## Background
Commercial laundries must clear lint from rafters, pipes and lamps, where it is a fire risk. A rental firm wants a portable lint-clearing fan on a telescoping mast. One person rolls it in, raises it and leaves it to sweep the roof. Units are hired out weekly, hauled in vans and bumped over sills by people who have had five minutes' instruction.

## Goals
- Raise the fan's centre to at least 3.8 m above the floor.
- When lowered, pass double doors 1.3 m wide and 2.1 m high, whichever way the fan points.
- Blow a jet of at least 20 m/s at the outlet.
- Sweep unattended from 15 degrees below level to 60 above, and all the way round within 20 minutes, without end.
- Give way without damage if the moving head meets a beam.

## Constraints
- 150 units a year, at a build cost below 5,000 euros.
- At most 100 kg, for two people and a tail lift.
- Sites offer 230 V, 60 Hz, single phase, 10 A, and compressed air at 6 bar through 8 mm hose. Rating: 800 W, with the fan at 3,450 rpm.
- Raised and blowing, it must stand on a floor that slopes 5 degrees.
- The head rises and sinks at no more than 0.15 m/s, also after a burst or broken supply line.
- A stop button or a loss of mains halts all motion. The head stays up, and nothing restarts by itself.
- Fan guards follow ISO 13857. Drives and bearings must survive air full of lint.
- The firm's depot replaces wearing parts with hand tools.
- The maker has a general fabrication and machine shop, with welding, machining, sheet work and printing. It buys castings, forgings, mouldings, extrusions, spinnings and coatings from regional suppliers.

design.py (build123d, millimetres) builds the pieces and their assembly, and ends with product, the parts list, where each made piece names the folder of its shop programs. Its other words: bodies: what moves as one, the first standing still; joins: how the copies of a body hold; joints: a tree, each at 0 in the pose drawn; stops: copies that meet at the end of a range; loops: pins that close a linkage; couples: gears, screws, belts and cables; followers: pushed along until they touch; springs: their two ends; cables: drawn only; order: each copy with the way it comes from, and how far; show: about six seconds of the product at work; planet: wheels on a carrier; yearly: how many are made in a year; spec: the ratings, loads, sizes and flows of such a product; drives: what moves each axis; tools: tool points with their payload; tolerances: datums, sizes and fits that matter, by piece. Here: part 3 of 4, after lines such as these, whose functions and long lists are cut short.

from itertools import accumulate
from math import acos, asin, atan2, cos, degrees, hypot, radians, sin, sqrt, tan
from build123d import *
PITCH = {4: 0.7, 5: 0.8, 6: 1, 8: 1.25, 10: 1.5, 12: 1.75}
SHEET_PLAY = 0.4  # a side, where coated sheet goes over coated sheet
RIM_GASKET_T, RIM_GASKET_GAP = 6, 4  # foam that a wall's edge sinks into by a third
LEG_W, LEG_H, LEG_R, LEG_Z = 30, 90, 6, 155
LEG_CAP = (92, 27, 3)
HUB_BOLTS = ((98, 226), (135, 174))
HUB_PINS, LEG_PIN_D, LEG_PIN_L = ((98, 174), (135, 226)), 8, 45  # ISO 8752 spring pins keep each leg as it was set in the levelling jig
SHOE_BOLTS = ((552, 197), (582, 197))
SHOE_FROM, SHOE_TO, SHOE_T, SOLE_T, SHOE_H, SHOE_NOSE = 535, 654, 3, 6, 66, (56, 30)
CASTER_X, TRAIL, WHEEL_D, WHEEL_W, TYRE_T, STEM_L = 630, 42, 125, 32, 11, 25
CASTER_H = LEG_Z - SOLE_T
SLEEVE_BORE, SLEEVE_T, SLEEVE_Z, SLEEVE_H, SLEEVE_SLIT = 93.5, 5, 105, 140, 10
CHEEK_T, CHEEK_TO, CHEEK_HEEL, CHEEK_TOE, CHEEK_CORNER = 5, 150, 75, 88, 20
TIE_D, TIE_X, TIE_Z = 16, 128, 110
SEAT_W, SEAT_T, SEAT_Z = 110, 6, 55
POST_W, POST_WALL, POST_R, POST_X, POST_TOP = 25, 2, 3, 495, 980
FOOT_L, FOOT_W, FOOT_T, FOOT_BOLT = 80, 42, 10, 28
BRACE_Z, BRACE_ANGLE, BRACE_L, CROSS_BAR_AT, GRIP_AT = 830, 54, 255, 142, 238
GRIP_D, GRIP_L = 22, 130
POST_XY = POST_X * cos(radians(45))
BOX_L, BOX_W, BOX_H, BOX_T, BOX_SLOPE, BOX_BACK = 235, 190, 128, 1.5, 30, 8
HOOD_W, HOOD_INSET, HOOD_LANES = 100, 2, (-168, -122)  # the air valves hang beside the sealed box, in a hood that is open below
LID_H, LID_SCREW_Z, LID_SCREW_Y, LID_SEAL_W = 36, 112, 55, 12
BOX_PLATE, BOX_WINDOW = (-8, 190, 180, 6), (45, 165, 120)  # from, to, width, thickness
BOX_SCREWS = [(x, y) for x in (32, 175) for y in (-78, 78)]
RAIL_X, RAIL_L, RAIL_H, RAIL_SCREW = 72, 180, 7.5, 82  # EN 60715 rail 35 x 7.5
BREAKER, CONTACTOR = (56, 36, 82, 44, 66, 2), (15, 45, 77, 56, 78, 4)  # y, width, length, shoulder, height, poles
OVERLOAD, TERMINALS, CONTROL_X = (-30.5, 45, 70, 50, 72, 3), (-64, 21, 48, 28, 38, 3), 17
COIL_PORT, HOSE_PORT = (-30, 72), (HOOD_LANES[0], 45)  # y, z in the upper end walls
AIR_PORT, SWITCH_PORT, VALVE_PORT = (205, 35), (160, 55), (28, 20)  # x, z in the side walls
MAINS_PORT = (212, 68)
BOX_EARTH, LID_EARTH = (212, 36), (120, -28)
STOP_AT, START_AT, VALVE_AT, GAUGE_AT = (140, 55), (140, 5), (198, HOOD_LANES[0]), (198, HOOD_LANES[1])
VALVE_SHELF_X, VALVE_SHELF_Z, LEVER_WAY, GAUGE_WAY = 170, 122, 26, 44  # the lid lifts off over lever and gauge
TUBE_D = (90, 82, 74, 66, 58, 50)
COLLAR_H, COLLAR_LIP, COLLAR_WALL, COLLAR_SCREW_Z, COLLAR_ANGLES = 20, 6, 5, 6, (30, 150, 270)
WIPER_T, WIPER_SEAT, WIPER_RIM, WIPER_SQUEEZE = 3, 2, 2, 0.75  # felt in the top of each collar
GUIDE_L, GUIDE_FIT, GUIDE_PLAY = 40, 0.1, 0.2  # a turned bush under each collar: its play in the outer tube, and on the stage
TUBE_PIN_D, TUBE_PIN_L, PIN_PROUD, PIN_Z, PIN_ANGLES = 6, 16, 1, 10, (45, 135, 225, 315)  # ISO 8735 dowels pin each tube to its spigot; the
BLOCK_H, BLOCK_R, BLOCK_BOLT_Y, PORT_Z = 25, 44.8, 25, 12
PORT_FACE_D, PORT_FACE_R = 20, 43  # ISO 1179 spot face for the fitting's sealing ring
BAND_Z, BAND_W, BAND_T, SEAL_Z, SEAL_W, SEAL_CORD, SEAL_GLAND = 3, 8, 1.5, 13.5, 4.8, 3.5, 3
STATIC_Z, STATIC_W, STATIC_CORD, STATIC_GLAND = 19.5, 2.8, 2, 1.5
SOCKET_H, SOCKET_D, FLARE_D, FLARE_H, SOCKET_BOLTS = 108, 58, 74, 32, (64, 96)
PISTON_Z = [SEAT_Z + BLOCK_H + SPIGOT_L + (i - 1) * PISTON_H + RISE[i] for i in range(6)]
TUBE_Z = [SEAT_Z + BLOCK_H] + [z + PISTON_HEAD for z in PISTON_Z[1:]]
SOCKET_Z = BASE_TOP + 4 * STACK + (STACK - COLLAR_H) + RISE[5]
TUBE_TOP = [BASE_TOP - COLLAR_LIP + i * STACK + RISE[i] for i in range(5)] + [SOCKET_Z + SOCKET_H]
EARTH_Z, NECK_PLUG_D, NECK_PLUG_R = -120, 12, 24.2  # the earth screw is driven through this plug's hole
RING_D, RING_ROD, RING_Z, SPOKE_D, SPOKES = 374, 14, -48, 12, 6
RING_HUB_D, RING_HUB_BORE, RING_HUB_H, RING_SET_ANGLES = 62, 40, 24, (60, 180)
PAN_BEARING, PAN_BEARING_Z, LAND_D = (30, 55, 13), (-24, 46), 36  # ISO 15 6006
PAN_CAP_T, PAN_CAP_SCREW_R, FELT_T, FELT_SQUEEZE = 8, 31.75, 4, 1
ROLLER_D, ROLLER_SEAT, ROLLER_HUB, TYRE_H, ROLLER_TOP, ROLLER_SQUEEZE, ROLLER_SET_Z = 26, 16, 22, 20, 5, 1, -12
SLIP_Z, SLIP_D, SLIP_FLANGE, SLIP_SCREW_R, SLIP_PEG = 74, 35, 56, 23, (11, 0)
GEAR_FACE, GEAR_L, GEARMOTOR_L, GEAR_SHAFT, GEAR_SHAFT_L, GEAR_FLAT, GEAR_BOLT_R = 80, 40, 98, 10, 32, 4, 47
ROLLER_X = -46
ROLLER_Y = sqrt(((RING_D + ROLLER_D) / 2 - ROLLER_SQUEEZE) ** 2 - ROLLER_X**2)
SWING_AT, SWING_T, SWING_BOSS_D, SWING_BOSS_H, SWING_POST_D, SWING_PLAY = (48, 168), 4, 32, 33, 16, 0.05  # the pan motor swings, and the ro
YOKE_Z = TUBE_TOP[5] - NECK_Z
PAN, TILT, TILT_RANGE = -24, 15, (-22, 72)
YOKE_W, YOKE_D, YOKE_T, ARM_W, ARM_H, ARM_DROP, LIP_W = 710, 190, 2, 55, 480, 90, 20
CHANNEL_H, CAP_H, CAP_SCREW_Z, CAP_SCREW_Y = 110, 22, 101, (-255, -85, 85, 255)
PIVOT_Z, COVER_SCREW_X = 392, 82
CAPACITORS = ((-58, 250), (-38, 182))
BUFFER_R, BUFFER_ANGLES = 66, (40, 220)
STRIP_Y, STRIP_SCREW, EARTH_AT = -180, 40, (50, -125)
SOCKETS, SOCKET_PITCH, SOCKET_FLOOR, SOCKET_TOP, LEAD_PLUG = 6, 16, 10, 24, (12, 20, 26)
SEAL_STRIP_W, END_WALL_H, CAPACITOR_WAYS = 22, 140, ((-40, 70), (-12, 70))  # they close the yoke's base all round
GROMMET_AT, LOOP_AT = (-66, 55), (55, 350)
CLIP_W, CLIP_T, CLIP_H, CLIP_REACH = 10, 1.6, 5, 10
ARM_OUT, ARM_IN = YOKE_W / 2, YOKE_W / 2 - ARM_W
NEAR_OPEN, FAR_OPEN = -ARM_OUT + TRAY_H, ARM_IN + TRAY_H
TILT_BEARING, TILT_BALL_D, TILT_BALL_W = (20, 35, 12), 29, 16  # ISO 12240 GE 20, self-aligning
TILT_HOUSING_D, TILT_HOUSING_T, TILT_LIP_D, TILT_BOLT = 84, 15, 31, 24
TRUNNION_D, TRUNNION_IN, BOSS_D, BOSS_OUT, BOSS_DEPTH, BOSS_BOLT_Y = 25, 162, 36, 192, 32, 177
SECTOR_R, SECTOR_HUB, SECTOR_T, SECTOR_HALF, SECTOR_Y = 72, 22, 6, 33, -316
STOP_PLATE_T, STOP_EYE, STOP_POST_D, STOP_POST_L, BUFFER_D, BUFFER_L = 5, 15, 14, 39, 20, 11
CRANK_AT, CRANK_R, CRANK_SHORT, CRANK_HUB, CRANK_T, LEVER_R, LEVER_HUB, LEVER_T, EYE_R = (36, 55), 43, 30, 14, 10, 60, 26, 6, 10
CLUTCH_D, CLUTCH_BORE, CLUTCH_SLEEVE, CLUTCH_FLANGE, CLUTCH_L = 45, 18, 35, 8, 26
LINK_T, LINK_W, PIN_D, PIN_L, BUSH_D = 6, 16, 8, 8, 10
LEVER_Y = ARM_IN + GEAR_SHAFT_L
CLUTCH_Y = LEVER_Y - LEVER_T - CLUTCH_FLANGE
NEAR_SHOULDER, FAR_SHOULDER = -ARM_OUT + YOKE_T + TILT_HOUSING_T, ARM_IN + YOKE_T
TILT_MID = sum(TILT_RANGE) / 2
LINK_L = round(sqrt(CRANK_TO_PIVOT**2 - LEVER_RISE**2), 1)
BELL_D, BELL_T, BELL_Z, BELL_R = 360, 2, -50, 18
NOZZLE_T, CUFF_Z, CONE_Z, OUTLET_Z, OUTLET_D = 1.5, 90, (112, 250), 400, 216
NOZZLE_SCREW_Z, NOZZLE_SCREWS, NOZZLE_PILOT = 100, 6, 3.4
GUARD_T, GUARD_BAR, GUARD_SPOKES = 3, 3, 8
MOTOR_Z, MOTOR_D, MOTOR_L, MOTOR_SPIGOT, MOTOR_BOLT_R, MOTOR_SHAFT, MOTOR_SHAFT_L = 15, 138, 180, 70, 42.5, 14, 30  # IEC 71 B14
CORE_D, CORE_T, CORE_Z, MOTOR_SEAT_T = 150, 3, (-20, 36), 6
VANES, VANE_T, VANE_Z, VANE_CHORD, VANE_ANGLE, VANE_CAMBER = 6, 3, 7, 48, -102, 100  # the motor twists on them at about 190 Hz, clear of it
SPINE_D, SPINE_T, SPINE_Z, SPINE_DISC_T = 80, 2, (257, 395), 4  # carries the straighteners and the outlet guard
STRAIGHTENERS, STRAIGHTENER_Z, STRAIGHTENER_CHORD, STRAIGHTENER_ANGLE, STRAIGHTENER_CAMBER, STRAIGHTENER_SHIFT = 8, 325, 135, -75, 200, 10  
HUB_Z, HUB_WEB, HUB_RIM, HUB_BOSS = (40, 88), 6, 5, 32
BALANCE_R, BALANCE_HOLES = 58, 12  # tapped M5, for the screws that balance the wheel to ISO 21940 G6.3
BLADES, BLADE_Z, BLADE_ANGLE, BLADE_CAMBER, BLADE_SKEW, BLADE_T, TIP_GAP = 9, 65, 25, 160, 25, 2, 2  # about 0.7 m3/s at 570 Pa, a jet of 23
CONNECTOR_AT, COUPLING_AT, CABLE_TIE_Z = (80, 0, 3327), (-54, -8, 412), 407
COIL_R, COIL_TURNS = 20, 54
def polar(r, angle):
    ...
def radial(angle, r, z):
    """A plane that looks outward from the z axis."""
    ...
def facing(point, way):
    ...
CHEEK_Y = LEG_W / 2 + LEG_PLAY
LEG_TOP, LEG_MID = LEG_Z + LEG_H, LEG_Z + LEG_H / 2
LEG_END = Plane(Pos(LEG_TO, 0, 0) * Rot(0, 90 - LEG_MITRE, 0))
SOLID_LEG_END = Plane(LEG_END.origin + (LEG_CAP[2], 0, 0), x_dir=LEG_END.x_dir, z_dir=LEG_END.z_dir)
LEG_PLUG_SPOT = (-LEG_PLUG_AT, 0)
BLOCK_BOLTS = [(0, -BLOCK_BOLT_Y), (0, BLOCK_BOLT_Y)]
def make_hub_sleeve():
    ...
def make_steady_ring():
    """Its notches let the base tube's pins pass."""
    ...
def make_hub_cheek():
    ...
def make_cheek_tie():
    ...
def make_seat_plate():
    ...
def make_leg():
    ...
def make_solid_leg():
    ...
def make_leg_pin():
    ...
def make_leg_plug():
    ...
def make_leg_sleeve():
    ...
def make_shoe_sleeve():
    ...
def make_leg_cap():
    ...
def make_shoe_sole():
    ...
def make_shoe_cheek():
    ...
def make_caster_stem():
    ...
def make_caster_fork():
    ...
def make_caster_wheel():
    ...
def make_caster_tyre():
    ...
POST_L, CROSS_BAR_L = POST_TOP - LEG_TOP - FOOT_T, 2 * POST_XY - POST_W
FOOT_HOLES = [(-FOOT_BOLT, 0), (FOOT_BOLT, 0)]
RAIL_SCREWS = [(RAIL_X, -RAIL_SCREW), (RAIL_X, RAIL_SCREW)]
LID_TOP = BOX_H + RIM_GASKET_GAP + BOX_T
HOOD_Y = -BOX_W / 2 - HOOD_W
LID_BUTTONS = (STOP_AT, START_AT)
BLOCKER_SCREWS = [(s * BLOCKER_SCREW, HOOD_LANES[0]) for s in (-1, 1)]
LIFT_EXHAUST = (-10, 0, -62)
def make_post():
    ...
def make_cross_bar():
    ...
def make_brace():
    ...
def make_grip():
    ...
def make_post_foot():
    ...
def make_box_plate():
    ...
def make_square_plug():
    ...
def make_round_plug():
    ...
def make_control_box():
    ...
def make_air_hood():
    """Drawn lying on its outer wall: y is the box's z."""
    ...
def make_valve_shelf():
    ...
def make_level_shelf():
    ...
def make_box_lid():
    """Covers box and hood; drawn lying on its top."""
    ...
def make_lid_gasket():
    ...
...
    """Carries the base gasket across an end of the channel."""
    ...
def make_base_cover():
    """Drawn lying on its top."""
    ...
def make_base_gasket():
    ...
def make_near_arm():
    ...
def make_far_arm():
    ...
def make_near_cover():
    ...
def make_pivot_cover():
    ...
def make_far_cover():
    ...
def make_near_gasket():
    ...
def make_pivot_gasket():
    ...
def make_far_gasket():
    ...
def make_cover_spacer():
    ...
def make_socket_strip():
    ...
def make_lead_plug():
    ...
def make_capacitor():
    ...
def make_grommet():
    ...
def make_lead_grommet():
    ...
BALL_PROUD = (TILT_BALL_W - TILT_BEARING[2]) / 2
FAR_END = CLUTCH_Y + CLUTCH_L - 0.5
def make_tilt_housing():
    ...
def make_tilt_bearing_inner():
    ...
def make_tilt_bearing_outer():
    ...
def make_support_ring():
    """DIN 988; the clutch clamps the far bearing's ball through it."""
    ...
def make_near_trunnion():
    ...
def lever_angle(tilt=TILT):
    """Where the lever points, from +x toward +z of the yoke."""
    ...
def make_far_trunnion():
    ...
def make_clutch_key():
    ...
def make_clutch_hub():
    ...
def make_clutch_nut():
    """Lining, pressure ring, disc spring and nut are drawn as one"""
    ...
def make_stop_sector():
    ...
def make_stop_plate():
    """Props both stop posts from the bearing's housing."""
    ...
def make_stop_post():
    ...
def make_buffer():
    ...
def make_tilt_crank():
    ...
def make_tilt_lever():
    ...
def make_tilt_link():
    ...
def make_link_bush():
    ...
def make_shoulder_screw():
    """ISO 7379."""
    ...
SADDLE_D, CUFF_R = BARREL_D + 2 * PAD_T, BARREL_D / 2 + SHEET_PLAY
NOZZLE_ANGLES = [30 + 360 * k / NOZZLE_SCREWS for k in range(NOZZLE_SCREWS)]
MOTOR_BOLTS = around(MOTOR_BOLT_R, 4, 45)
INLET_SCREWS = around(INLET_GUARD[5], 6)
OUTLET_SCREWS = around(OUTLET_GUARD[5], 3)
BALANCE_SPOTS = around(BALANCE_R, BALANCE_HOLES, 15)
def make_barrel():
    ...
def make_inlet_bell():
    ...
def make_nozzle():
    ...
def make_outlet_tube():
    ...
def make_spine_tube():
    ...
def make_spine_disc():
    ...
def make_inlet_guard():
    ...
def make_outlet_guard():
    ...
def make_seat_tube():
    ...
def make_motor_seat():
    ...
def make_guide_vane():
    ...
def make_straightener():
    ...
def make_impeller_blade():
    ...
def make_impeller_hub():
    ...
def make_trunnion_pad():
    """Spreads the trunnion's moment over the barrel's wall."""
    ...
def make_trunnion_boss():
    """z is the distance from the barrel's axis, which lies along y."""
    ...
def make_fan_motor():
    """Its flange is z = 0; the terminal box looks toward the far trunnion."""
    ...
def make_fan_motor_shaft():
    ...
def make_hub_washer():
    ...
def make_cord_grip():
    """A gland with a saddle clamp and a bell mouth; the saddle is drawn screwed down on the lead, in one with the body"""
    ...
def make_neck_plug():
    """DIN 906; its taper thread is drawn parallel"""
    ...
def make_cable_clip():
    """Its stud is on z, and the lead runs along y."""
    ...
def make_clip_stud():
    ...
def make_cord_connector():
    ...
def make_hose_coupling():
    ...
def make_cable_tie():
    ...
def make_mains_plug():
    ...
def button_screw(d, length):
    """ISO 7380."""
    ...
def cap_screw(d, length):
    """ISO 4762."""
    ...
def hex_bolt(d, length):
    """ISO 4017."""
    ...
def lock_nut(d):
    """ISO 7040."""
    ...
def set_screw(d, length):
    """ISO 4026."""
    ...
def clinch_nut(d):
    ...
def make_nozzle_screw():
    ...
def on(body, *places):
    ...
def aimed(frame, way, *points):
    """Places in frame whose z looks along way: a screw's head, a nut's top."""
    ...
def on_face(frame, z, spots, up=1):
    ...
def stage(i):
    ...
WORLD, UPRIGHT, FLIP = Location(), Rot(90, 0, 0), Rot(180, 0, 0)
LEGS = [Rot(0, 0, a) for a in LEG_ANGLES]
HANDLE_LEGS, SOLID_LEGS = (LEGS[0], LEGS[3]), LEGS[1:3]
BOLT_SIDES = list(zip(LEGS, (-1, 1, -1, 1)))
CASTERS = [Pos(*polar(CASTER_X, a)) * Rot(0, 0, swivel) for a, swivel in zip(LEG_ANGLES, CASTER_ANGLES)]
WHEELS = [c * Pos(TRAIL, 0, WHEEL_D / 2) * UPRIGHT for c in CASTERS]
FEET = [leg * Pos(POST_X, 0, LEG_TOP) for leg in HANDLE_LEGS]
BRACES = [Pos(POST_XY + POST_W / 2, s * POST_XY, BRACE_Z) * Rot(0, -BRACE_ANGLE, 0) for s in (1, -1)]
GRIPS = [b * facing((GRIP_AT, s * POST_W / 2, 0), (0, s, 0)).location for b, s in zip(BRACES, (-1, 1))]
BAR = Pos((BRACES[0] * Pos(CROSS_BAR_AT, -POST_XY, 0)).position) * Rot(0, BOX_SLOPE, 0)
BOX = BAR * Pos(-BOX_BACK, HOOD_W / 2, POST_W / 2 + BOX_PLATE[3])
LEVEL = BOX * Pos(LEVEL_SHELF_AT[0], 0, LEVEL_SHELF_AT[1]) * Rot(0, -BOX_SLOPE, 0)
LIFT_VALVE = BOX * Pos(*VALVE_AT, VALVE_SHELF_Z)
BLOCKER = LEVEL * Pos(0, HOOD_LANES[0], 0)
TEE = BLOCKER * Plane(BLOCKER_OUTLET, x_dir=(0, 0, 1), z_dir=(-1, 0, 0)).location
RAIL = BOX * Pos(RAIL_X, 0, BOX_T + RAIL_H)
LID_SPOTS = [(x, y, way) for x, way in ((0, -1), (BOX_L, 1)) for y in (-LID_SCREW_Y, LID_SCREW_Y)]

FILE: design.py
BOX_GLANDS = aimed(BOX, (-1, 0, 0), (0, *COIL_PORT)) + aimed(BOX, (0, 0, -1), (*MAINS_PORT, 0)) + aimed(BOX, (0, -1, 0), (VALVE_PORT[0], -BOX_W / 2, VALVE_PORT[1]))
BULKHEAD = BOX * facing((HOOD_INSET, *HOSE_PORT), (-1, 0, 0)).location
AIR_INLET = BOX * Plane((AIR_PORT[0], HOOD_Y, AIR_PORT[1]), x_dir=(sin(radians(BOX_SLOPE)), 0, -cos(radians(BOX_SLOPE))), z_dir=(0, -1, 0)).location
MAIN_SWITCH = BOX * facing((SWITCH_PORT[0], BOX_W / 2, SWITCH_PORT[1]), (0, 1, 0)).location
ORIFICE = radial(180, PORT_FACE_R, SEAT_Z + PORT_Z).location
COLLAR_Z = [top + COLLAR_LIP - COLLAR_H for top in TUBE_TOP[:5]]

TOP = Pos(0, 0, YOKE_Z)
YOKE = TOP * Rot(0, 0, PAN)
BARREL = YOKE * Pos(0, 0, PIVOT_Z) * Rot(0, -TILT, 0)
FAN = BARREL * Rot(0, 90, 0)
NEAR_SHAFT, FAR_SHAFT = (BARREL * Plane((0, 0, 0), x_dir=(0, 0, 1), z_dir=(0, s, 0)).location for s in (-1, 1))
PAN_MOTOR = YOKE * Pos(ROLLER_X, ROLLER_Y, 0)
SWING = YOKE * Pos(*SWING_AT, 0)


def side(y, x=0, z=0, angle=0):
    """On the yoke at y, looking toward the near arm; x and y are the yoke's x and z."""
    return YOKE * Pos(x, y, z) * UPRIGHT * Rot(0, 0, angle)


def back(y, z=0):
    """On the yoke at y, looking toward the far arm."""
    return side(y, 0, z) * Rot(0, 180, 0)


def on_wall(y, spots, way):
    return aimed(YOKE, (0, way, 0), *[(x, y, z) for x, z in spots])


LEVER_PIN = Vector(0, PIVOT_Z) + Vector(*polar(LEVER_R, lever_angle()))
_span = LEVER_PIN - Vector(*CRANK_AT)
CRANK_ANGLE = degrees(atan2(_span.Y, _span.X) + acos((CRANK_R**2 + _span.length**2 - LINK_L**2) / (2 * CRANK_R * _span.length)))
CRANK_PIN = Vector(*CRANK_AT) + Vector(*polar(CRANK_R, CRANK_ANGLE))
LINK_ANGLE = degrees(atan2((LEVER_PIN - CRANK_PIN).Y, (LEVER_PIN - CRANK_PIN).X))
CRANK, LEVER = side(LEVER_Y, *CRANK_AT, CRANK_ANGLE), side(LEVER_Y, 0, PIVOT_Z, lever_angle())
PINS = [(p.X, p.Y) for p in (CRANK_PIN, LEVER_PIN)]
LOOP_GLAND = on_wall(ARM_IN, [LOOP_AT], -1)[0]
TILT_BEARINGS = (back(NEAR_SHOULDER - TILT_BEARING[2], PIVOT_Z), side(FAR_SHOULDER + TILT_BEARING[2], 0, PIVOT_Z))
CAP_SPOTS = [(s, y) for s in (-1, 1) for y in CAP_SCREW_Y]


def behind(place, wall):
    """The nut on the other side of a wall."""
    return place * Pos(0, 0, -wall) * FLIP


PLACES = {
    # base
    "Hub sleeve": on("base", Pos(0, 0, SLEEVE_Z)),
    "Hub cheek": on("base", *[leg * Pos(0, y, 0) * UPRIGHT for leg in LEGS for y in (-CHEEK_Y, CHEEK_Y + CHEEK_T)]),
    "Cheek tie": on("base", *[leg * Pos(TIE_X, 0, TIE_Z) * UPRIGHT for leg in LEGS]),
    "Seat plate": on("base", Pos(0, 0, SEAT_Z - SEAT_T)),
    "Steady ring": on("base", Pos(0, 0, SLEEVE_Z + SLEEVE_H)),
    "Leg": on("base", *[leg * Pos(0, 0, LEG_MID) for leg in HANDLE_LEGS]),
    "Solid leg": on("base", *[leg * Pos(0, 0, LEG_MID) for leg in SOLID_LEGS]),
    "Leg sleeve": on("base", *[leg * Pos(x, LEG_W / 2, z) * UPRIGHT for leg in HANDLE_LEGS for x, z in HUB_BOLTS]),
    "Shoe sleeve": on("base", *[leg * Pos(x, LEG_W / 2, z) * UPRIGHT for leg in HANDLE_LEGS for x, z in SHOE_BOLTS]),
    "Leg cap": on("base", *[leg * Pos(0, 0, LEG_MID) * LEG_END.location for leg in HANDLE_LEGS]),
    "Leg plug": on("base", *[leg * Pos(0, 0, LEG_MID) * end.location * Pos(*LEG_PLUG_SPOT) for legs, end in ((HANDLE_LEGS, LEG_END.offset(LEG_CAP[2])), (SOLID_LEGS, SOLID_LEG_END)) for leg in legs]),
    "Leg pin": on("base", *[leg * Plane((x, 0, z), x_dir=(1, 0, 0), z_dir=(0, s, 0)).location for leg, s in BOLT_SIDES for x, z in HUB_PINS]),
    "Leg bolt": on("base", *[p for leg, s in BOLT_SIDES for x, z in HUB_BOLTS for p in aimed(leg, (0, s, 0), (x, s * (CHEEK_Y + CHEEK_T), z))]),
    "Leg nut": on("base", *[p for leg, s in BOLT_SIDES for x, z in HUB_BOLTS for p in aimed(leg, (0, -s, 0), (x, -s * (CHEEK_Y + CHEEK_T), z))]),
    "Shoe sole": on("base", *[leg * Pos(0, 0, CASTER_H) for leg in LEGS]),
    "Shoe cheek": on("base", *[leg * Pos(0, y, 0) * UPRIGHT for leg in LEGS for y in (-CHEEK_Y, CHEEK_Y + SHOE_T)]),
    "Shoe bolt": on("base", *[p for leg, s in BOLT_SIDES for x, z in SHOE_BOLTS for p in aimed(leg, (0, -s, 0), (x, -s * (CHEEK_Y + SHOE_T), z))]),
    "Shoe nut": on("base", *[p for leg, s in BOLT_SIDES for x, z in SHOE_BOLTS for p in aimed(leg, (0, s, 0), (x, s * (CHEEK_Y + SHOE_T), z))]),
    "Caster stem": on("base", *CASTERS),
    "Caster nut": on("base", *[leg * Pos(CASTER_X, 0, LEG_Z) for leg in LEGS]),
    "Caster fork": [(f"fork {k}", c) for k, c in enumerate(CASTERS, 1)],
    "Caster wheel": [(f"wheel {k}", w) for k, w in enumerate(WHEELS, 1)],
    "Caster tyre": [(f"wheel {k}", w) for k, w in enumerate(WHEELS, 1)],
    # handle and control box
    "Post foot": on("base", *FEET),
    "Post bolt": on("base", *[p for foot in FEET for p in on_face(foot, -LEG_H, FOOT_HOLES, -1)]),
    "Post": on("base", *[Pos(POST_XY, s * POST_XY, LEG_TOP + FOOT_T) * Rot(0, -90, 0) for s in (1, -1)]),
    "Brace": on("base", *BRACES),
    "Cross bar": on("base", BAR * Pos(0, -CROSS_BAR_L / 2, 0) * Rot(0, 0, 90)),
    "Grip": on("base", *GRIPS),
    "Square plug": on("base", *[Pos(POST_XY, s * POST_XY, POST_TOP) for s in (1, -1)], *[b * Pos(BRACE_L, 0, 0) * Rot(0, 90, 0) for b in BRACES]),
    "Round plug": on("base", *[g * Pos(0, 0, GRIP_L) for g in GRIPS]),
    "Box plate": on("base", BOX * Pos(0, 0, -BOX_PLATE[3])),
    "Control box": on("base", BOX),
    "Air hood": on("base", BOX * Plane((0, HOOD_Y, 0), x_dir=(-1, 0, 0), z_dir=(0, 1, 0)).location),
    "Valve shelf": on("base", BOX * Pos(0, 0, VALVE_SHELF_Z)),
    "Level shelf": on("base", LEVEL),
    "Box screw": on("base", *on_face(BOX, BOX_T, BOX_SCREWS)),
    "Box lid": on("base", BOX * Pos(0, 0, LID_TOP) * FLIP),
    "Lid gasket": on("base", BOX * Pos(0, 0, LID_TOP - BOX_T - RIM_GASKET_T)),
    "Lid nut": on("base", *[p for x, y, s in LID_SPOTS for p in aimed(BOX, (-s, 0, 0), (x - s * BOX_T, y, LID_SCREW_Z))]),
    "Lid screw": on("base", *[p for x, y, s in LID_SPOTS for p in aimed(BOX, (s, 0, 0), (x + s * (BOX_T + SHEET_PLAY), y, LID_SCREW_Z))]),
    "Mounting rail": on("base", RAIL * Pos(0, 0, -RAIL_H)),
    "Rail screw": on("base", *on_face(BOX, BOX_T + 1, RAIL_SCREWS)),
    "Earth-leakage breaker": on("base", RAIL * Pos(0, BREAKER[0], 0)),
    "Contactor": on("base", RAIL * Pos(0, CONTACTOR[0], 0)),
    "Overload relay": on("base", RAIL * Pos(0, OVERLOAD[0], 0)),
    "Terminal block": on("base", RAIL * Pos(0, TERMINALS[0], 0)),
    "Main switch": on("base", MAIN_SWITCH),
    "Stop button": on("base", BOX * Pos(*STOP_AT, LID_TOP)),
    "Start button": on("base", BOX * Pos(*START_AT, LID_TOP)),
    "Pressure gauge": on("base", BOX * Pos(*GAUGE_AT, VALVE_SHELF_Z + BOX_T)),
    "Lift valve": on("base", LIFT_VALVE),
    "Relief valve": on("base", *aimed(LIFT_VALVE, (-1, 0, 0), (-18, 0, -50))),
    "Filter regulator": on("base", LEVEL * Pos(0, HOOD_LANES[1], 0)),
    "Blocking valve": on("base", BLOCKER),
    "Gauge tee": on("base", TEE),
    "Valve screw": on("base", *on_face(LEVEL, BOX_T, BLOCKER_SCREWS)),
    "Panel nut": on("base", *on_face(BOX, LID_TOP - BOX_T, LID_BUTTONS, -1), *on_face(BOX, VALVE_SHELF_Z, [GAUGE_AT], -1), LIFT_VALVE * Pos(0, 0, BOX_T), LEVEL * Pos(0, HOOD_LANES[1], BOX_T),
                    behind(MAIN_SWITCH, BOX_T)),
    "Hose bulkhead": on("base", BULKHEAD),
    "Air inlet": on("base", AIR_INLET),
    "Exhaust silencer": on("base", *aimed(LIFT_VALVE, (0, 0, -1), LIFT_EXHAUST)),
    "Cable gland": on("base", *BOX_GLANDS) + on("yoke", LOOP_GLAND),

    "Gland nut": on("base", *[behind(p, BOX_T) for p in (*BOX_GLANDS, BULKHEAD, AIR_INLET)]) + on("yoke", behind(LOOP_GLAND, YOKE_T)),
    "Mains plug": on("base", Pos(265, -1055, 20) * Rot(0, -90, 0)),
    "Hose coupling": on("base", Pos(COUPLING_AT)),
    "Cable tie": on("base", Pos(0, 0, CABLE_TIE_Z)),
    "Cord connector": on("connector", Pos(CONNECTOR_AT)),
    # mast
    "Foot block": on("base", Pos(0, 0, SEAT_Z)),
    "Block bolt": on("base", *on_face(WORLD, SEAT_Z - SEAT_T, BLOCK_BOLTS, -1)),
    "Tube pin": [(stage(i), mouth.offset(PIN_PROUD).location) for i in range(6) for mouth in pin_mouths(i, TUBE_Z[i])],
    "Block seal": on("base", Pos(0, 0, TUBE_Z[0] + STATIC_Z + STATIC_W / 2)),
    "Foot orifice": on("base", ORIFICE),
    "Base tube": on("base", Pos(0, 0, TUBE_Z[0])),
    **{f"Stage tube {i}": on(stage(i), Pos(0, 0, TUBE_Z[i])) for i in range(1, 6)},
    **{f"Piston {i}": on(stage(i), Pos(0, 0, PISTON_Z[i])) for i in range(1, 6)},
    **{f"Piston seal {i}": on(stage(i), Pos(0, 0, PISTON_Z[i] + SEAL_Z + SEAL_W / 2)) for i in range(1, 6)},
    **{f"Spigot seal {i}": on(stage(i), Pos(0, 0, TUBE_Z[i] + STATIC_Z + STATIC_W / 2)) for i in range(1, 6)},
    **{f"Guide band {i}": on(stage(i), Pos(0, 0, PISTON_Z[i] + BAND_Z)) for i in range(1, 6)},
    **{f"Stop sleeve {i}": on(stage(i), Pos(0, 0, TUBE_Z[i])) for i in range(1, 6)},
    **{f"Guide bush {i}": on(stage(i - 1), Pos(0, 0, TUBE_TOP[i - 1] - GUIDE_L)) for i in range(1, 6)},
    **{f"Collar {i + 1}": on(stage(i), Pos(0, 0, COLLAR_Z[i])) for i in range(5)},
    **{f"Wiper {i + 1}": on(stage(i), Pos(0, 0, COLLAR_Z[i] + COLLAR_H - WIPER_SEAT)) for i in range(5)},
    "Collar screw": [(stage(i), radial(a, TUBE_D[i] / 2 + COLLAR_WALL, COLLAR_Z[i] + COLLAR_SCREW_Z).location) for i in range(5) for a in COLLAR_ANGLES],
    "Head socket": on("stage 5", Pos(0, 0, SOCKET_Z)),
    "Socket bolt": on("stage 5", *[radial(180, SOCKET_D / 2, SOCKET_Z + z).location for z in SOCKET_BOLTS]),
    "Socket nut": on("stage 5", *[radial(0, SOCKET_D / 2, SOCKET_Z + z).location for z in SOCKET_BOLTS]),
    # pan joint
    "Pan spindle": on("stage 5", TOP),
    "Cord grip": on("stage 5", TOP * CORD_SEAT.location),
    "Earth screw": on("stage 5", TOP * SPINDLE_EARTH.location),
    "Neck plug": on("stage 5", TOP * radial(270, NECK_PLUG_R, EARTH_Z).location),
    "Ring hub": on("stage 5", TOP * Pos(0, 0, RING_HUB_Z)),
    "Ring spoke": on("stage 5", *[TOP * radial(30 + 360 * k / SPOKES, RING_HUB_D / 2, RING_Z).location for k in range(SPOKES)]),
    "Ring rim": on("stage 5", TOP * Pos(0, 0, RING_Z)),
    "Ring set screw": on("stage 5", *[TOP * radial(a, RING_HUB_BORE / 2 - 0.03 + 10, RING_Z).location for a in RING_SET_ANGLES]),
    "Pan bearing inner": on("stage 5", *[TOP * Pos(0, 0, z) for z in PAN_BEARING_Z]),
    "Pan spacer": on("stage 5", TOP * Pos(0, 0, PAN_BEARING_Z[0] + PAN_BEARING[2])),
    "Lock nut": on("stage 5", TOP * Pos(0, 0, PAN_TOP)),
    "Slip ring rotor": on("stage 5", TOP),
    "Pan bearing outer": on("yoke", *[YOKE * Pos(0, 0, z) for z in PAN_BEARING_Z]),
    "Pan housing": on("yoke", YOKE),
    "Pan housing screw": on("yoke", *on_face(YOKE, FLOOR_Z, PAN_BOLTS)),
    "Pan cap": on("yoke", YOKE * Pos(0, 0, PAN_BEARING_Z[0] - PAN_CAP_T)),
    "Pan cap screw": on("yoke", *on_face(YOKE, PAN_BEARING_Z[0] - PAN_CAP_T, PAN_CAP_SCREWS, -1)),
    "Felt seal": on("yoke", YOKE * Pos(0, 0, PAN_BEARING_Z[0] - FELT_T - 1)),
    "Slip ring stator": on("yoke", YOKE),
    "Torque bracket": on("yoke", YOKE),
    "Slip ring screw": on("yoke", *on_face(YOKE, SLIP_Z + 5 + YOKE_T, SLIP_SCREWS)),
    "Bracket screw": on("yoke", *on_face(YOKE, FLOOR_Z + YOKE_T, BRACKET_SCREWS)),
    "Swing post": on("yoke", SWING * Pos(0, 0, FLOOR_Z)),
    "Swing bolt": on("yoke", SWING * FLIP),
    "Swing plate": on("swing", YOKE * Pos(0, 0, SWING_Z)),
    "Swing boss": on("swing", SWING * Pos(0, 0, PAN_MOTOR_Z)),
    "Swing bush": on("swing", SWING * Pos(0, 0, SWING_Z) * FLIP, SWING * Pos(0, 0, SWING_TOP)),
    "Shaft felt": on("yoke", PAN_MOTOR * Pos(0, 0, YOKE_T)),
    "Spring anchor": on("swing", YOKE * Pos(*ANCHORS[0], PAN_MOTOR_Z) * Rot(0, 0, -90)) + on("yoke", YOKE * Pos(*ANCHORS[1], FLOOR_Z) * Rot(0, 0, 90)),
    "Roller spring": on("yoke", YOKE * Plane(HOOKS[1], x_dir=Vector(1, 0, 0).cross(HOOKS[0] - HOOKS[1]), z_dir=HOOKS[0] - HOOKS[1]).location),
    "Gearmotor": on("swing", PAN_MOTOR * Pos(0, 0, PAN_MOTOR_Z)) + on("yoke", side(ARM_IN, *CRANK_AT)),
    "Gearmotor shaft": on("roller", PAN_MOTOR * Pos(0, 0, PAN_MOTOR_Z)) + on("crank", side(ARM_IN, *CRANK_AT, CRANK_ANGLE + 180)),
    "Pan motor screw": on("swing", *on_face(YOKE, SWING_Z, PAN_MOTOR_BOLTS, -1)),
    "Gearmotor screw": on("yoke", *on_wall(ARM_IN + YOKE_T, TILT_MOTOR_BOLTS, 1)),
    "Roller hub": on("roller", PAN_MOTOR),
    "Roller tyre": on("roller", PAN_MOTOR * Pos(0, 0, ROLLER_BOTTOM)),
    "Roller set screw": on("roller", PAN_MOTOR * radial(0, GEAR_FLAT + 6, ROLLER_SET_Z).location),
    # yoke
    "Yoke base": on("yoke", YOKE),
    "Yoke bed": on("yoke", YOKE * Pos(0, 0, YOKE_T)),
    "Near arm": on("yoke", back(-ARM_OUT)),
    "Far arm": on("yoke", back(ARM_IN)),
    "End wall": on("yoke", side(NEAR_OPEN)),
    "Seal strip": on("yoke", *[YOKE * Pos(0, y, CHANNEL_H - YOKE_T) for y in (NEAR_OPEN + SEAL_STRIP_W / 2, ARM_IN - SEAL_STRIP_W / 2)]),
    "Base cover": on("yoke", YOKE * Pos(0, 0, CAP_TOP) * Rot(0, 180, 0)),
    "Base gasket": on("yoke", YOKE * Pos(0, 0, CAP_TOP - YOKE_T - RIM_GASKET_T)),
    "Near cover": on("yoke", side(-ARM_IN)),
    "Near gasket": on("yoke", side(-ARM_IN - YOKE_T)),
    "Pivot cover": on("yoke", side(-ARM_IN)),
    "Pivot gasket": on("yoke", side(-ARM_IN - YOKE_T)),
    "Far cover": on("yoke", side(ARM_OUT)),
    "Far gasket": on("yoke", side(ARM_OUT - YOKE_T)),
    "Cover nut": on("yoke", *[p for s, y in CAP_SPOTS for p in aimed(YOKE, (-s, 0, 0), (s * (YOKE_D / 2 - YOKE_T), y, CAP_SCREW_Z))],
                    *on_wall(NEAR_OPEN - YOKE_T, NEAR_SCREWS, -1), *on_wall(FAR_OPEN - YOKE_T, FAR_SCREWS, -1)),
    "Cover screw": on("yoke", *[p for s, y in CAP_SPOTS for p in aimed(YOKE, (s, 0, 0), (s * CAP_D / 2, y, CAP_SCREW_Z))],
                      *on_wall(-ARM_IN, NEAR_SCREWS, 1), *on_wall(ARM_OUT, FAR_SCREWS, 1)),
    "Cover spacer": on("yoke", *on_wall(NEAR_OPEN, NEAR_SCREWS, 1), *on_wall(FAR_OPEN, FAR_SCREWS, 1)),
    "Socket strip": on("yoke", YOKE * Pos(0, STRIP_Y, YOKE_T)),
    "Lead plug": on("yoke", *[YOKE * Pos(x, STRIP_Y, YOKE_T + SOCKET_FLOOR) for x in SOCKET_XS]),
    "Capacitor": on("yoke", *on_wall(YOKE_T - ARM_OUT, CAPACITORS, 1)),
    "Fitting screw": on("yoke", *on_face(YOKE, 0, STRIP_SCREWS, -1), *on_wall(-ARM_OUT, CAPACITORS, -1)),
    "Earth stud": on("yoke", *on_face(YOKE, 0, [EARTH_AT], -1)) + on("base", *on_face(BOX, 0, [BOX_EARTH], -1), *on_face(BOX, LID_TOP, [LID_EARTH])),
    "Earth nut": on("yoke", *on_face(YOKE, YOKE_T, [EARTH_AT])) + on("base", *on_face(BOX, BOX_T, [BOX_EARTH]), *on_face(BOX, LID_TOP - BOX_T, [LID_EARTH], -1)),
    "Grommet": on("yoke", *on_wall(ARM_IN, [GROMMET_AT], 1)),
    "Clip stud": on("yoke", *on_wall(ARM_IN, CLIP_STUDS, 1)),
    "Cable clip": on("yoke", *[side(ARM_IN + YOKE_T, *stud, angle) * FLIP for stud, (_, angle) in zip(CLIP_STUDS, CLIP_SPOTS)]),
    "Clip nut": on("yoke", *on_wall(ARM_IN + YOKE_T + CLIP_T, CLIP_STUDS, 1)),
    "Lead grommet": on("yoke", *on_wall(NEAR_OPEN - YOKE_T, CAPACITOR_WAYS, 1)),
    # tilt drive
    "Tilt housing": on("yoke", back(YOKE_T - ARM_OUT, PIVOT_Z), side(FAR_SHOULDER + TILT_HOUSING_T, 0, PIVOT_Z)),
    "Tilt bearing outer": on("yoke", *TILT_BEARINGS),
    "Tilt bearing inner": on("barrel", *TILT_BEARINGS),
    "Support ring": on("barrel", FAR_SHAFT * Pos(0, 0, FAR_SHOULDER + TILT_BEARING[2] + BALL_PROUD)),
    "Near housing screw": on("yoke", *on_wall(-ARM_OUT, PIVOT_BOLTS, -1)),
    "Near housing nut": on("yoke", *on_wall(NEAR_SHOULDER + STOP_PLATE_T, PIVOT_BOLTS, 1)),
    "Far housing screw": on("yoke", *on_wall(FAR_SHOULDER + TILT_HOUSING_T, PIVOT_BOLTS, 1)),
    "Far housing nut": on("yoke", *on_wall(ARM_IN, PIVOT_BOLTS, -1)),
    "Stop plate": on("yoke", side(NEAR_SHOULDER + STOP_PLATE_T, 0, PIVOT_Z)),
    "Stop post": on("yoke", *on_wall(YOKE_T - ARM_OUT, BUFFERS, 1)),
    "Buffer": on("yoke", *on_wall(YOKE_T - ARM_OUT + STOP_POST_L - BUFFER_L, BUFFERS, 1)),
    "Stop screw": on("yoke", *on_wall(-ARM_OUT, BUFFERS, -1)),
    "Near trunnion": on("barrel", NEAR_SHAFT),
    "Far trunnion": on("barrel", FAR_SHAFT),
    "Stop sector": on("barrel", side(SECTOR_Y, 0, PIVOT_Z, sum(BUFFER_ANGLES) / 2 + 180 + TILT - TILT_MID)),
    "Trunnion bolt": on("barrel", *[s * radial(0, BOSS_D / 2, BOSS_BOLT_Y).location for s in (NEAR_SHAFT, FAR_SHAFT)]),
    "Trunnion nut": on("barrel", *[s * radial(180, BOSS_D / 2, BOSS_BOLT_Y).location for s in (NEAR_SHAFT, FAR_SHAFT)]),
    "Tilt lever": on("barrel", LEVER),
    "Clutch key": on("barrel", FAR_SHAFT * Pos(0, 0, FAR_END)),
    "Clutch hub": on("barrel", FAR_SHAFT * Pos(0, 0, CLUTCH_Y)),
    "Clutch nut": on("barrel", FAR_SHAFT * Pos(0, 0, LEVER_Y)),
    "Tilt crank": on("crank", CRANK),
    "Crank set screw": on("crank", CRANK * radial(180, CRANK_HUB, CRANK_T / 2).location),
    "Tilt link": on("link", side(LEVER_Y + (PIN_L + LINK_T) / 2, *PINS[0], LINK_ANGLE)),
    "Link bush": on("link", *on_wall(LEVER_Y + 0.1, PINS, 1)),
    "Shoulder screw": list(zip(("crank", "barrel"), on_wall(LEVER_Y, PINS, 1))),
    # fan
    "Barrel": on("barrel", FAN),
    "Inlet bell": on("barrel", FAN),
    "Trunnion pad": on("barrel", FAN * Rot(0, 0, -90), FAN * Rot(0, 0, 90)),
    "Trunnion boss": on("barrel", NEAR_SHAFT, FAR_SHAFT),
    "Seat tube": on("barrel", FAN),
    "Motor seat": on("barrel", FAN * Pos(0, 0, MOTOR_Z)),
    "Guide vane": on("barrel", *[FAN * Rot(0, 0, 30 + 360 * k / VANES) for k in range(VANES)]),
    "Inlet guard": on("barrel", *[FAN * Pos(0, 0, BELL_Z - GUARD_T) * Rot(0, 0, a) for a in (-90, 90)]),
    "Outlet guard": on("barrel", FAN * Pos(0, 0, SPINE_Z[1])),
    "Guard screw": on("barrel", *on_face(FAN, BELL_Z - GUARD_T, INLET_SCREWS, -1)),
    "Outlet screw": on("barrel", *on_face(FAN, SPINE_Z[1] + GUARD_T, OUTLET_SCREWS)),
    "Guard nut": on("barrel", *on_face(FAN, BELL_Z + BELL_T, INLET_SCREWS)),
    "Nozzle": on("barrel", FAN),
    "Outlet tube": on("barrel", FAN),
    "Spine tube": on("barrel", FAN),
    "Spine disc": on("barrel", FAN * Pos(0, 0, SPINE_Z[0]), FAN * Pos(0, 0, SPINE_Z[1] - SPINE_DISC_T)),
    "Straightener": on("barrel", *[FAN * Pos(0, 0, STRAIGHTENER_Z) * Rot(0, 0, 360 * k / STRAIGHTENERS - 15) for k in range(STRAIGHTENERS)]),
    "Nozzle screw": on("barrel", *[FAN * radial(a, CUFF_R + NOZZLE_T, NOZZLE_SCREW_Z).location for a in NOZZLE_ANGLES]),
    "Fan motor": on("barrel", FAN * Pos(0, 0, MOTOR_Z)),
    "Fan motor screw": on("barrel", *on_face(FAN, MOTOR_Z + MOTOR_SEAT_T, MOTOR_BOLTS)),
    "Fan motor shaft": on("impeller", FAN * Pos(0, 0, MOTOR_Z)),
    "Impeller hub": on("impeller", FAN),
    "Impeller blade": on("impeller", *[FAN * Rot(0, 0, 360 * k / BLADES) for k in range(BLADES)]),
    "Balance screw": on("impeller", *on_face(FAN, HUB_Z[0] + HUB_WEB, [BALANCE_SPOTS[0], BALANCE_SPOTS[BALANCE_HOLES // 2]])),  # opposite each other until the wheel is balanced
    "Hub washer": on("impeller", FAN * Pos(0, 0, HUB_Z[0] + HUB_WEB)) + on("barrel", FAR_SHAFT * Pos(0, 0, CLUTCH_Y + CLUTCH_L)) + on("yoke", SWING * Pos(0, 0, FLOOR_Z + SWING_POST_L)),
    "Hub screw": on("impeller", FAN * Pos(0, 0, HUB_Z[0] + HUB_WEB + 2)) + on("barrel", FAR_SHAFT * Pos(0, 0, CLUTCH_Y + CLUTCH_L + 2)) + on("yoke", SWING * Pos(0, 0, FLOOR_Z + SWING_POST_L + 2)),
}


def placed(name, piece):
    return [place * piece for _, place in PLACES[name]]


if __name__ == "__main__":
    assembly = Compound(children=[
        *placed("Hub sleeve", make_hub_sleeve()),  # Hub sleeve
        *placed("Hub cheek", make_hub_cheek()),  # Hub cheek
        *placed("Cheek tie", make_cheek_tie()),  # Cheek tie
        *placed("Seat plate", make_seat_plate()),  # Seat plate
        *placed("Steady ring", make_steady_ring()),  # Steady ring
        *placed("Leg", make_leg()),  # Leg
        *placed("Solid leg", make_solid_leg()),  # Solid leg
        *placed("Leg sleeve", make_leg_sleeve()),  # Leg sleeve
        *placed("Shoe sleeve", make_shoe_sleeve()),  # Shoe sleeve
        *placed("Leg cap", make_leg_cap()),  # Leg cap
        *placed("Leg plug", make_leg_plug()),  # Leg plug
        *placed("Leg pin", make_leg_pin()),  # Leg pin
        *placed("Leg bolt", hex_bolt(10, 55)),  # Leg bolt
        *placed("Leg nut", lock_nut(10)),  # Leg nut
        *placed("Shoe sole", make_shoe_sole()),  # Shoe sole
        *placed("Shoe cheek", make_shoe_cheek()),  # Shoe cheek
        *placed("Shoe bolt", hex_bolt(8, 50)),  # Shoe bolt
        *placed("Shoe nut", lock_nut(8)),  # Shoe nut
        *placed("Caster stem", make_caster_stem()),  # Caster stem
        *placed("Caster nut", lock_nut(12)),  # Caster nut
        *placed("Caster fork", make_caster_fork()),  # Caster fork
        *placed("Caster wheel", make_caster_wheel()),  # Caster wheel
        *placed("Caster tyre", make_caster_tyre()),  # Caster tyre
        *placed("Post foot", make_post_foot()),  # Post foot
        *placed("Post bolt", hex_bolt(8, 100)),  # Post bolt
        *placed("Post", make_post()),  # Post
        *placed("Brace", make_brace()),  # Brace
        *placed("Cross bar", make_cross_bar()),  # Cross bar
        *placed("Grip", make_grip()),  # Grip
        *placed("Square plug", make_square_plug()),  # Square plug
        *placed("Round plug", make_round_plug()),  # Round plug
        *placed("Box plate", make_box_plate()),  # Box plate
        *placed("Control box", make_control_box()),  # Control box
        *placed("Air hood", make_air_hood()),  # Air hood
        *placed("Valve shelf", make_valve_shelf()),  # Valve shelf
        *placed("Level shelf", make_level_shelf()),  # Level shelf
        *placed("Box screw", button_screw(6, 8)),  # Box screw
        *placed("Box lid", make_box_lid()),  # Box lid
        *placed("Lid gasket", make_lid_gasket()),  # Lid gasket
        *placed("Lid nut", clinch_nut(5)),  # Lid nut
        *placed("Lid screw", button_screw(5, 10)),  # Lid screw
        *placed("Mounting rail", make_mounting_rail()),  # Mounting rail
        *placed("Rail screw", button_screw(5, 8)),  # Rail screw
        *placed("Earth-leakage breaker", make_breaker()),  # Earth-leakage breaker
        *placed("Contactor", make_contactor()),  # Contactor
        *placed("Overload relay", make_overload_relay()),  # Overload relay
        *placed("Terminal block", make_terminal_block()),  # Terminal block
        *placed("Main switch", make_main_switch()),  # Main switch
        *placed("Stop button", make_stop_button()),  # Stop button
        *placed("Start button", make_start_button()),  # Start button
        *placed("Pressure gauge", make_pressure_gauge()),  # Pressure gauge
        *placed("Lift valve", make_lift_valve()),  # Lift valve
        *placed("Relief valve", make_relief_valve()),  # Relief valve
        *placed("Filter regulator", make_filter_regulator()),  # Filter regulator
        *placed("Blocking valve", make_blocking_valve()),  # Blocking valve
        *placed("Gauge tee", make_gauge_tee()),  # Gauge tee
        *placed("Valve screw", button_screw(4, 8)),  # Valve screw
        *placed("Panel nut", make_panel_nut()),  # Panel nut
        *placed("Hose bulkhead", make_hose_bulkhead()),  # Hose bulkhead
        *placed("Air inlet", make_air_inlet()),  # Air inlet
        *placed("Exhaust silencer", make_exhaust_silencer()),  # Exhaust silencer
        *placed("Cable gland", make_cable_gland()),  # Cable gland
        *placed("Gland nut", make_gland_nut()),  # Gland nut
        *placed("Mains plug", make_mains_plug()),  # Mains plug
        *placed("Hose coupling", make_hose_coupling()),  # Hose coupling
        *placed("Cable tie", make_cable_tie()),  # Cable tie
        *placed("Cord connector", make_cord_connector()),  # Cord connector
        *placed("Foot block", make_foot_block()),  # Foot block
        *placed("Block bolt", hex_bolt(8, 20)),  # Block bolt
        *placed("Tube pin", make_tube_pin()),  # Tube pin
        *placed("Block seal", o_ring(static_bore(0), STATIC_CORD)),  # Block seal
        *placed("Foot orifice", make_foot_orifice()),  # Foot orifice
        *placed("Base tube", make_base_tube()),  # Base tube
        *placed("Stage tube 1", make_stage_tube_1()),  # Stage tube 1
        *placed("Stage tube 2", make_stage_tube_2()),  # Stage tube 2
        *placed("Stage tube 3", make_stage_tube_3()),  # Stage tube 3
        *placed("Stage tube 4", make_stage_tube_4()),  # Stage tube 4
        *placed("Stage tube 5", make_stage_tube_5()),  # Stage tube 5
        *placed("Piston 1", make_piston_1()),  # Piston 1
        *placed("Piston 2", make_piston_2()),  # Piston 2
        *placed("Piston 3", make_piston_3()),  # Piston 3
        *placed("Piston 4", make_piston_4()),  # Piston 4
        *placed("Piston 5", make_piston_5()),  # Piston 5
        *placed("Piston seal 1", o_ring(seal_bore(1), SEAL_CORD)),  # Piston seal 1
        *placed("Piston seal 2", o_ring(seal_bore(2), SEAL_CORD)),  # Piston seal 2
        *placed("Piston seal 3", o_ring(seal_bore(3), SEAL_CORD)),  # Piston seal 3
        *placed("Piston seal 4", o_ring(seal_bore(4), SEAL_CORD)),  # Piston seal 4
        *placed("Piston seal 5", o_ring(seal_bore(5), SEAL_CORD)),  # Piston seal 5
        *placed("Spigot seal 1", o_ring(static_bore(1), STATIC_CORD)),  # Spigot seal 1
        *placed("Spigot seal 2", o_ring(static_bore(2), STATIC_CORD)),  # Spigot seal 2
        *placed("Spigot seal 3", o_ring(static_bore(3), STATIC_CORD)),  # Spigot seal 3
        *placed("Spigot seal 4", o_ring(static_bore(4), STATIC_CORD)),  # Spigot seal 4
        *placed("Spigot seal 5", o_ring(static_bore(5), STATIC_CORD)),  # Spigot seal 5
        *placed("Guide band 1", guide_band(1)),  # Guide band 1
        *placed("Guide band 2", guide_band(2)),  # Guide band 2
        *placed("Guide band 3", guide_band(3)),  # Guide band 3
        *placed("Guide band 4", guide_band(4)),  # Guide band 4
        *placed("Guide band 5", guide_band(5)),  # Guide band 5
        *placed("Stop sleeve 1", make_stop_sleeve_1()),  # Stop sleeve 1
        *placed("Stop sleeve 2", make_stop_sleeve_2()),  # Stop sleeve 2
        *placed("Stop sleeve 3", make_stop_sleeve_3()),  # Stop sleeve 3
        *placed("Stop sleeve 4", make_stop_sleeve_4()),  # Stop sleeve 4
        *placed("Stop sleeve 5", make_stop_sleeve_5()),  # Stop sleeve 5
        *placed("Guide bush 1", make_guide_bush_1()),  # Guide bush 1
        *placed("Guide bush 2", make_guide_bush_2()),  # Guide bush 2
        *placed("Guide bush 3", make_guide_bush_3()),  # Guide bush 3
        *placed("Guide bush 4", make_guide_bush_4()),  # Guide bush 4
        *placed("Guide bush 5", make_guide_bush_5()),  # Guide bush 5
        *placed("Collar 1", make_collar_1()),  # Collar 1
        *placed("Collar 2", make_collar_2()),  # Collar 2
        *placed("Collar 3", make_collar_3()),  # Collar 3
        *placed("Collar 4", make_collar_4()),  # Collar 4
        *placed("Collar 5", make_collar_5()),  # Collar 5
        *placed("Wiper 1", make_wiper_1()),  # Wiper 1
        *placed("Wiper 2", make_wiper_2()),  # Wiper 2
        *placed("Wiper 3", make_wiper_3()),  # Wiper 3
        *placed("Wiper 4", make_wiper_4()),  # Wiper 4
        *placed("Wiper 5", make_wiper_5()),  # Wiper 5
        *placed("Collar screw", button_screw(5, 8)),  # Collar screw
        *placed("Head socket", make_head_socket()),  # Head socket
        *placed("Socket bolt", hex_bolt(8, 70)),  # Socket bolt
        *placed("Socket nut", lock_nut(8)),  # Socket nut
        *placed("Pan spindle", make_pan_spindle()),  # Pan spindle
        *placed("Cord grip", make_cord_grip()),  # Cord grip
        *placed("Earth screw", button_screw(4, 10)),  # Earth screw
        *placed("Neck plug", make_neck_plug()),  # Neck plug
        *placed("Ring hub", make_ring_hub()),  # Ring hub
        *placed("Ring spoke", make_ring_spoke()),  # Ring spoke
        *placed("Ring rim", make_ring_rim()),  # Ring rim
        *placed("Ring set screw", set_screw(6, 10)),  # Ring set screw
        *placed("Pan bearing inner", make_pan_bearing_inner()),  # Pan bearing inner
        *placed("Pan spacer", make_pan_spacer()),  # Pan spacer
        *placed("Lock nut", make_lock_nut()),  # Lock nut
        *placed("Slip ring rotor", make_slip_ring_rotor()),  # Slip ring rotor
        *placed("Pan bearing outer", make_pan_bearing_outer()),  # Pan bearing outer
        *placed("Pan housing", make_pan_housing()),  # Pan housing
        *placed("Pan housing screw", button_screw(6, 16)),  # Pan housing screw
        *placed("Pan cap", make_pan_cap()),  # Pan cap
        *placed("Pan cap screw", button_screw(4, 16)),  # Pan cap screw
        *placed("Felt seal", make_felt_seal()),  # Felt seal
        *placed("Slip ring stator", make_slip_ring_stator()),  # Slip ring stator
        *placed("Torque bracket", make_torque_bracket()),  # Torque bracket
        *placed("Slip ring screw", button_screw(4, 6)),  # Slip ring screw
        *placed("Bracket screw", button_screw(4, 6)),  # Bracket screw
        *placed("Swing post", make_swing_post()),  # Swing post
        *placed("Swing bolt", hex_bolt(8, 20)),  # Swing bolt
        *placed("Swing plate", make_swing_plate()),  # Swing plate
        *placed("Swing boss", make_swing_boss()),  # Swing boss
        *placed("Swing bush", make_swing_bush()),  # Swing bush
        *placed("Shaft felt", make_shaft_felt()),  # Shaft felt
        *placed("Spring anchor", make_spring_anchor()),  # Spring anchor
        *placed("Roller spring", make_roller_spring()),  # Roller spring
        *placed("Gearmotor", make_gearmotor()),  # Gearmotor
        *placed("Gearmotor shaft", make_gearmotor_shaft()),  # Gearmotor shaft
        *placed("Pan motor screw", cap_screw(5, 16)),  # Pan motor screw
        *placed("Gearmotor screw", button_screw(5, 16)),  # Gearmotor screw
        *placed("Roller hub", make_roller_hub()),  # Roller hub
        *placed("Roller tyre", make_roller_tyre()),  # Roller tyre
        *placed("Roller set screw", set_screw(5, 6)),  # Roller set screw
        *placed("Yoke base", make_yoke_base()),  # Yoke base
        *placed("Yoke bed", make_yoke_bed()),  # Yoke bed
        *placed("Near arm", make_near_arm()),  # Near arm
        *placed("Far arm", make_far_arm()),  # Far arm
        *placed("End wall", make_end_wall()),  # End wall
        *placed("Seal strip", make_seal_strip()),  # Seal strip
        *placed("Base cover", make_base_cover()),  # Base cover
        *placed("Base gasket", make_base_gasket()),  # Base gasket
        *placed("Near cover", make_near_cover()),  # Near cover
        *placed("Near gasket", make_near_gasket()),  # Near gasket
        *placed("Pivot cover", make_pivot_cover()),  # Pivot cover
        *placed("Pivot gasket", make_pivot_gasket()),  # Pivot gasket
        *placed("Far cover", make_far_cover()),  # Far cover

        *placed("Far gasket", make_far_gasket()),  # Far gasket
        *placed("Cover nut", clinch_nut(5)),  # Cover nut
        *placed("Cover screw", button_screw(5, 10)),  # Cover screw
        *placed("Cover spacer", make_cover_spacer()),  # Cover spacer
        *placed("Socket strip", make_socket_strip()),  # Socket strip
        *placed("Lead plug", make_lead_plug()),  # Lead plug
        *placed("Capacitor", make_capacitor()),  # Capacitor
        *placed("Fitting screw", button_screw(4, 10)),  # Fitting screw
        *placed("Earth stud", button_screw(5, 10)),  # Earth stud
        *placed("Earth nut", lock_nut(5)),  # Earth nut
        *placed("Grommet", make_grommet()),  # Grommet
        *placed("Clip stud", make_clip_stud()),  # Clip stud
        *placed("Cable clip", make_cable_clip()),  # Cable clip
        *placed("Clip nut", lock_nut(4)),  # Clip nut
        *placed("Lead grommet", make_lead_grommet()),  # Lead grommet
        *placed("Tilt housing", make_tilt_housing()),  # Tilt housing
        *placed("Tilt bearing outer", make_tilt_bearing_outer()),  # Tilt bearing outer
        *placed("Tilt bearing inner", make_tilt_bearing_inner()),  # Tilt bearing inner
        *placed("Support ring", make_support_ring()),  # Support ring
        *placed("Near housing screw", button_screw(6, 30)),  # Near housing screw
        *placed("Near housing nut", lock_nut(6)),  # Near housing nut
        *placed("Far housing screw", button_screw(6, 20)),  # Far housing screw
        *placed("Far housing nut", clinch_nut(6)),  # Far housing nut
        *placed("Stop plate", make_stop_plate()),  # Stop plate
        *placed("Stop post", make_stop_post()),  # Stop post
        *placed("Buffer", make_buffer()),  # Buffer
        *placed("Stop screw", button_screw(6, 10)),  # Stop screw
        *placed("Near trunnion", make_near_trunnion()),  # Near trunnion
        *placed("Far trunnion", make_far_trunnion()),  # Far trunnion
        *placed("Stop sector", make_stop_sector()),  # Stop sector
        *placed("Trunnion bolt", hex_bolt(6, 45)),  # Trunnion bolt
        *placed("Trunnion nut", lock_nut(6)),  # Trunnion nut
        *placed("Tilt lever", make_tilt_lever()),  # Tilt lever
        *placed("Clutch key", make_clutch_key()),  # Clutch key
        *placed("Clutch hub", make_clutch_hub()),  # Clutch hub
        *placed("Clutch nut", make_clutch_nut()),  # Clutch nut
        *placed("Tilt crank", make_tilt_crank()),  # Tilt crank
        *placed("Crank set screw", set_screw(5, 10)),  # Crank set screw
        *placed("Tilt link", make_tilt_link()),  # Tilt link
        *placed("Link bush", make_link_bush()),  # Link bush
        *placed("Shoulder screw", make_shoulder_screw()),  # Shoulder screw
        *placed("Barrel", make_barrel()),  # Barrel
        *placed("Inlet bell", make_inlet_bell()),  # Inlet bell
        *placed("Trunnion pad", make_trunnion_pad()),  # Trunnion pad
        *placed("Trunnion boss", make_trunnion_boss()),  # Trunnion boss
        *placed("Seat tube", make_seat_tube()),  # Seat tube
        *placed("Motor seat", make_motor_seat()),  # Motor seat
        *placed("Guide vane", make_guide_vane()),  # Guide vane
        *placed("Inlet guard", make_inlet_guard()),  # Inlet guard
        *placed("Outlet guard", make_outlet_guard()),  # Outlet guard
        *placed("Guard screw", button_screw(4, 12)),  # Guard screw
        *placed("Outlet screw", button_screw(4, 8)),  # Outlet screw
        *placed("Guard nut", lock_nut(4)),  # Guard nut
        *placed("Nozzle", make_nozzle()),  # Nozzle
        *placed("Outlet tube", make_outlet_tube()),  # Outlet tube
        *placed("Spine tube", make_spine_tube()),  # Spine tube
        *placed("Spine disc", make_spine_disc()),  # Spine disc
        *placed("Straightener", make_straightener()),  # Straightener
        *placed("Nozzle screw", make_nozzle_screw()),  # Nozzle screw
        *placed("Fan motor", make_fan_motor()),  # Fan motor
        *placed("Fan motor screw", button_screw(6, 16)),  # Fan motor screw
        *placed("Fan motor shaft", make_fan_motor_shaft()),  # Fan motor shaft
        *placed("Impeller hub", make_impeller_hub()),  # Impeller hub
        *placed("Impeller blade", make_impeller_blade()),  # Impeller blade
        *placed("Balance screw", button_screw(5, 6)),  # Balance screw
        *placed("Hub washer", make_hub_washer()),  # Hub washer
        *placed("Hub screw", hex_bolt(5, 16)),  # Hub screw
    ])


# ------------------------------------------------------------------ the product

def point(frame, *xyz):
    return [round(v, 3) for v in (frame * Pos(*xyz)).position]


def way(frame, *xyz):
    return [round(v, 5) for v in (frame * Pos(Vector(*xyz).normalized())).position - frame.position]


def copies(*names):
    """Every copy of these pieces; a name with its number stands for that copy."""
    return [c for n in names for c in ([f"{n}-{k + 1}" for k in range(len(PLACES[n]))] if n in PLACES else [n])]


def some(name, numbers):
    return [f"{name}-{k}" for k in numbers]


def under(i):
    """What closes the foot of the tube that stage i runs in."""
    return f"Piston {i - 1}-1" if i > 1 else "Foot block-1"


def place_of(copy):
    name, _, number = copy.rpartition("-")
    return PLACES[name][int(number) - 1][1]


def each(names, travel, local=(0, 0, 1)):
    """A step for each copy, which comes along a direction of its own."""
    return [{"put": [c], "from": way(place_of(c), *local), "travel": travel} for c in copies(*([names] if isinstance(names, str) else names))]


def put(names, frame, direction, travel):
    return {"put": [c for n in ([names] if isinstance(names, str) else names) for c in ([n] if n[0] == "@" else copies(n))], "from": way(frame, *direction), "travel": travel}


def group(name, first, *steps):
    return {"group": name, "steps": [{"put": copies(first)}, *steps]}


def joined(kind, names, other):
    return [[c, other, kind] for c in copies(*([names] if isinstance(names, str) else names))]


def paired(kind, a, b):
    return [[p, q, kind] for p, q in zip(copies(a), copies(b))]


def thread(male, d, pitch, start, end):
    return {"male": male, "d": d, "pitch": pitch, "from": list(start), "to": list(end)}


def tapped(d, spots, z0, z1):
    return [thread(False, d, PITCH[d], (x, y, z0), (x, y, z1)) for x, y in spots]


def cable(d, finish, *corners):
    """A run through corners (body, frame, x, y, z), each rounded to 3.5 diameters where there is room."""
    bodies, spots = [c[0] for c in corners], [Vector(point(*c[1:])) for c in corners]
    runs = [b - a for a, b in zip(spots, spots[1:])]
    station = lambda body, spot, run: [body, [round(v, 2) for v in spot], [round(v, 4) for v in run.normalized()]]
    through = [station(bodies[0], spots[0], runs[0])]
    for k in range(1, len(runs)):
        room = min(runs[k - 1].length * (0.95 if k == 1 else 0.49), runs[k].length * (0.95 if k == len(runs) - 1 else 0.49))
        reach = max(min(3.5 * d * tan(radians(runs[k - 1].get_angle(runs[k])) / 2), room), min(room, 2 * d))
        through += [station(bodies[k], spots[k] - runs[k - 1].normalized() * reach, runs[k - 1]), station(bodies[k], spots[k] + runs[k].normalized() * reach, runs[k])]
    return {"d": d, "finish": finish, "through": through + [station(bodies[-1], spots[-1], runs[-1])]}


def run(body, frame, *points):
    return [(body, frame, *p) for p in points]


def hanging(d, finish, first, *points):
    """A slack lead that leaves a fitting along first, and curves through points of the base."""
    spots = [Vector(*p) for p in points]
    ways = [Vector(*first), *[(c - b).normalized() + (b - a).normalized() for a, b, c in zip(spots, spots[1:], spots[2:])], spots[-1] - spots[-2]]
    return {"d": d, "finish": finish, "through": [["base", [round(v, 2) for v in s], [round(v, 4) for v in w.normalized()]] for s, w in zip(spots, ways)]}


def coiled_cord():
    top, sag, foot = Vector(105, 0, 3170), Vector(150, 0, 2150), Vector(385, 20, 1135)
    centre = lambda t: top * (1 - t) ** 2 + sag * 2 * t * (1 - t) + foot * t * t
    spot = lambda t: centre(t) + Vector(*polar(COIL_R, 360 * COIL_TURNS * t), 0)
    through = [["connector", point(Pos(CONNECTOR_AT), 0, 0, 34), [0, 0, -1]], ["connector", list(CONNECTOR_AT), [0, 0, -1]], ["stage 5", [102, -14, 3225], [0.25, -0.1, -1]]]
    for k in range(3 * COIL_TURNS + 1):
        t = k / (3 * COIL_TURNS)
        through.append([stage(min(5, int(6 * (1 - t)))), [round(v, 1) for v in spot(t)], [round(v, 4) for v in (spot(t + 1e-4) - spot(t)).normalized()]])
    inward = way(BOX_GLANDS[0], 0, 0, -1)
    return {"d": 7, "finish": "grey rubber", "through": through + [["base", point(BOX_GLANDS[0], 0, 0, z), inward] for z in (45, 26, -8)]}


WHITE, LIGHT, ZINC, BRIGHT, BLACK = "#f1f1ef paint", "#dededc paint", "zinc steel", "aluminium", "#2a2a2c paint"
S235, S355, C45, LEADED = "mild steel S235", "structural steel S355", "steel C45", "free-cutting steel 11SMnPb30"
AL_SHEET, AL_BAR, AL_TUBE, AL_SOFT = "aluminium 5052-H32", "aluminium 6061-T6", "aluminium 6063-T6", "aluminium 3003-H14"


def made(material, finish, *names, **more):
    return {n: {"folder": n.lower().replace(" ", "_"), "material": material, "finish": finish, **more} for n in names}


def standard(size, *names):
    return {n: {"bought": size, **({"finish": ZINC} if size.startswith("ISO7380") else {})} for n in names}


def patched(size, *names):
    """Screws without a lock nut, which the fan would shake loose."""
    return standard(f"{size} with thread lock", *names)


def unit(name, sold_as, material, finish, grams, *threads, **more):
    return {name: {"bought": sold_as, "material": material, "finish": finish, "grams": grams, **({"threads": list(threads)} if threads else {}), **more}}


CASTER = "swivel castor 125 mm, polyurethane, total-lock brake, M12 stem, 100 kg"
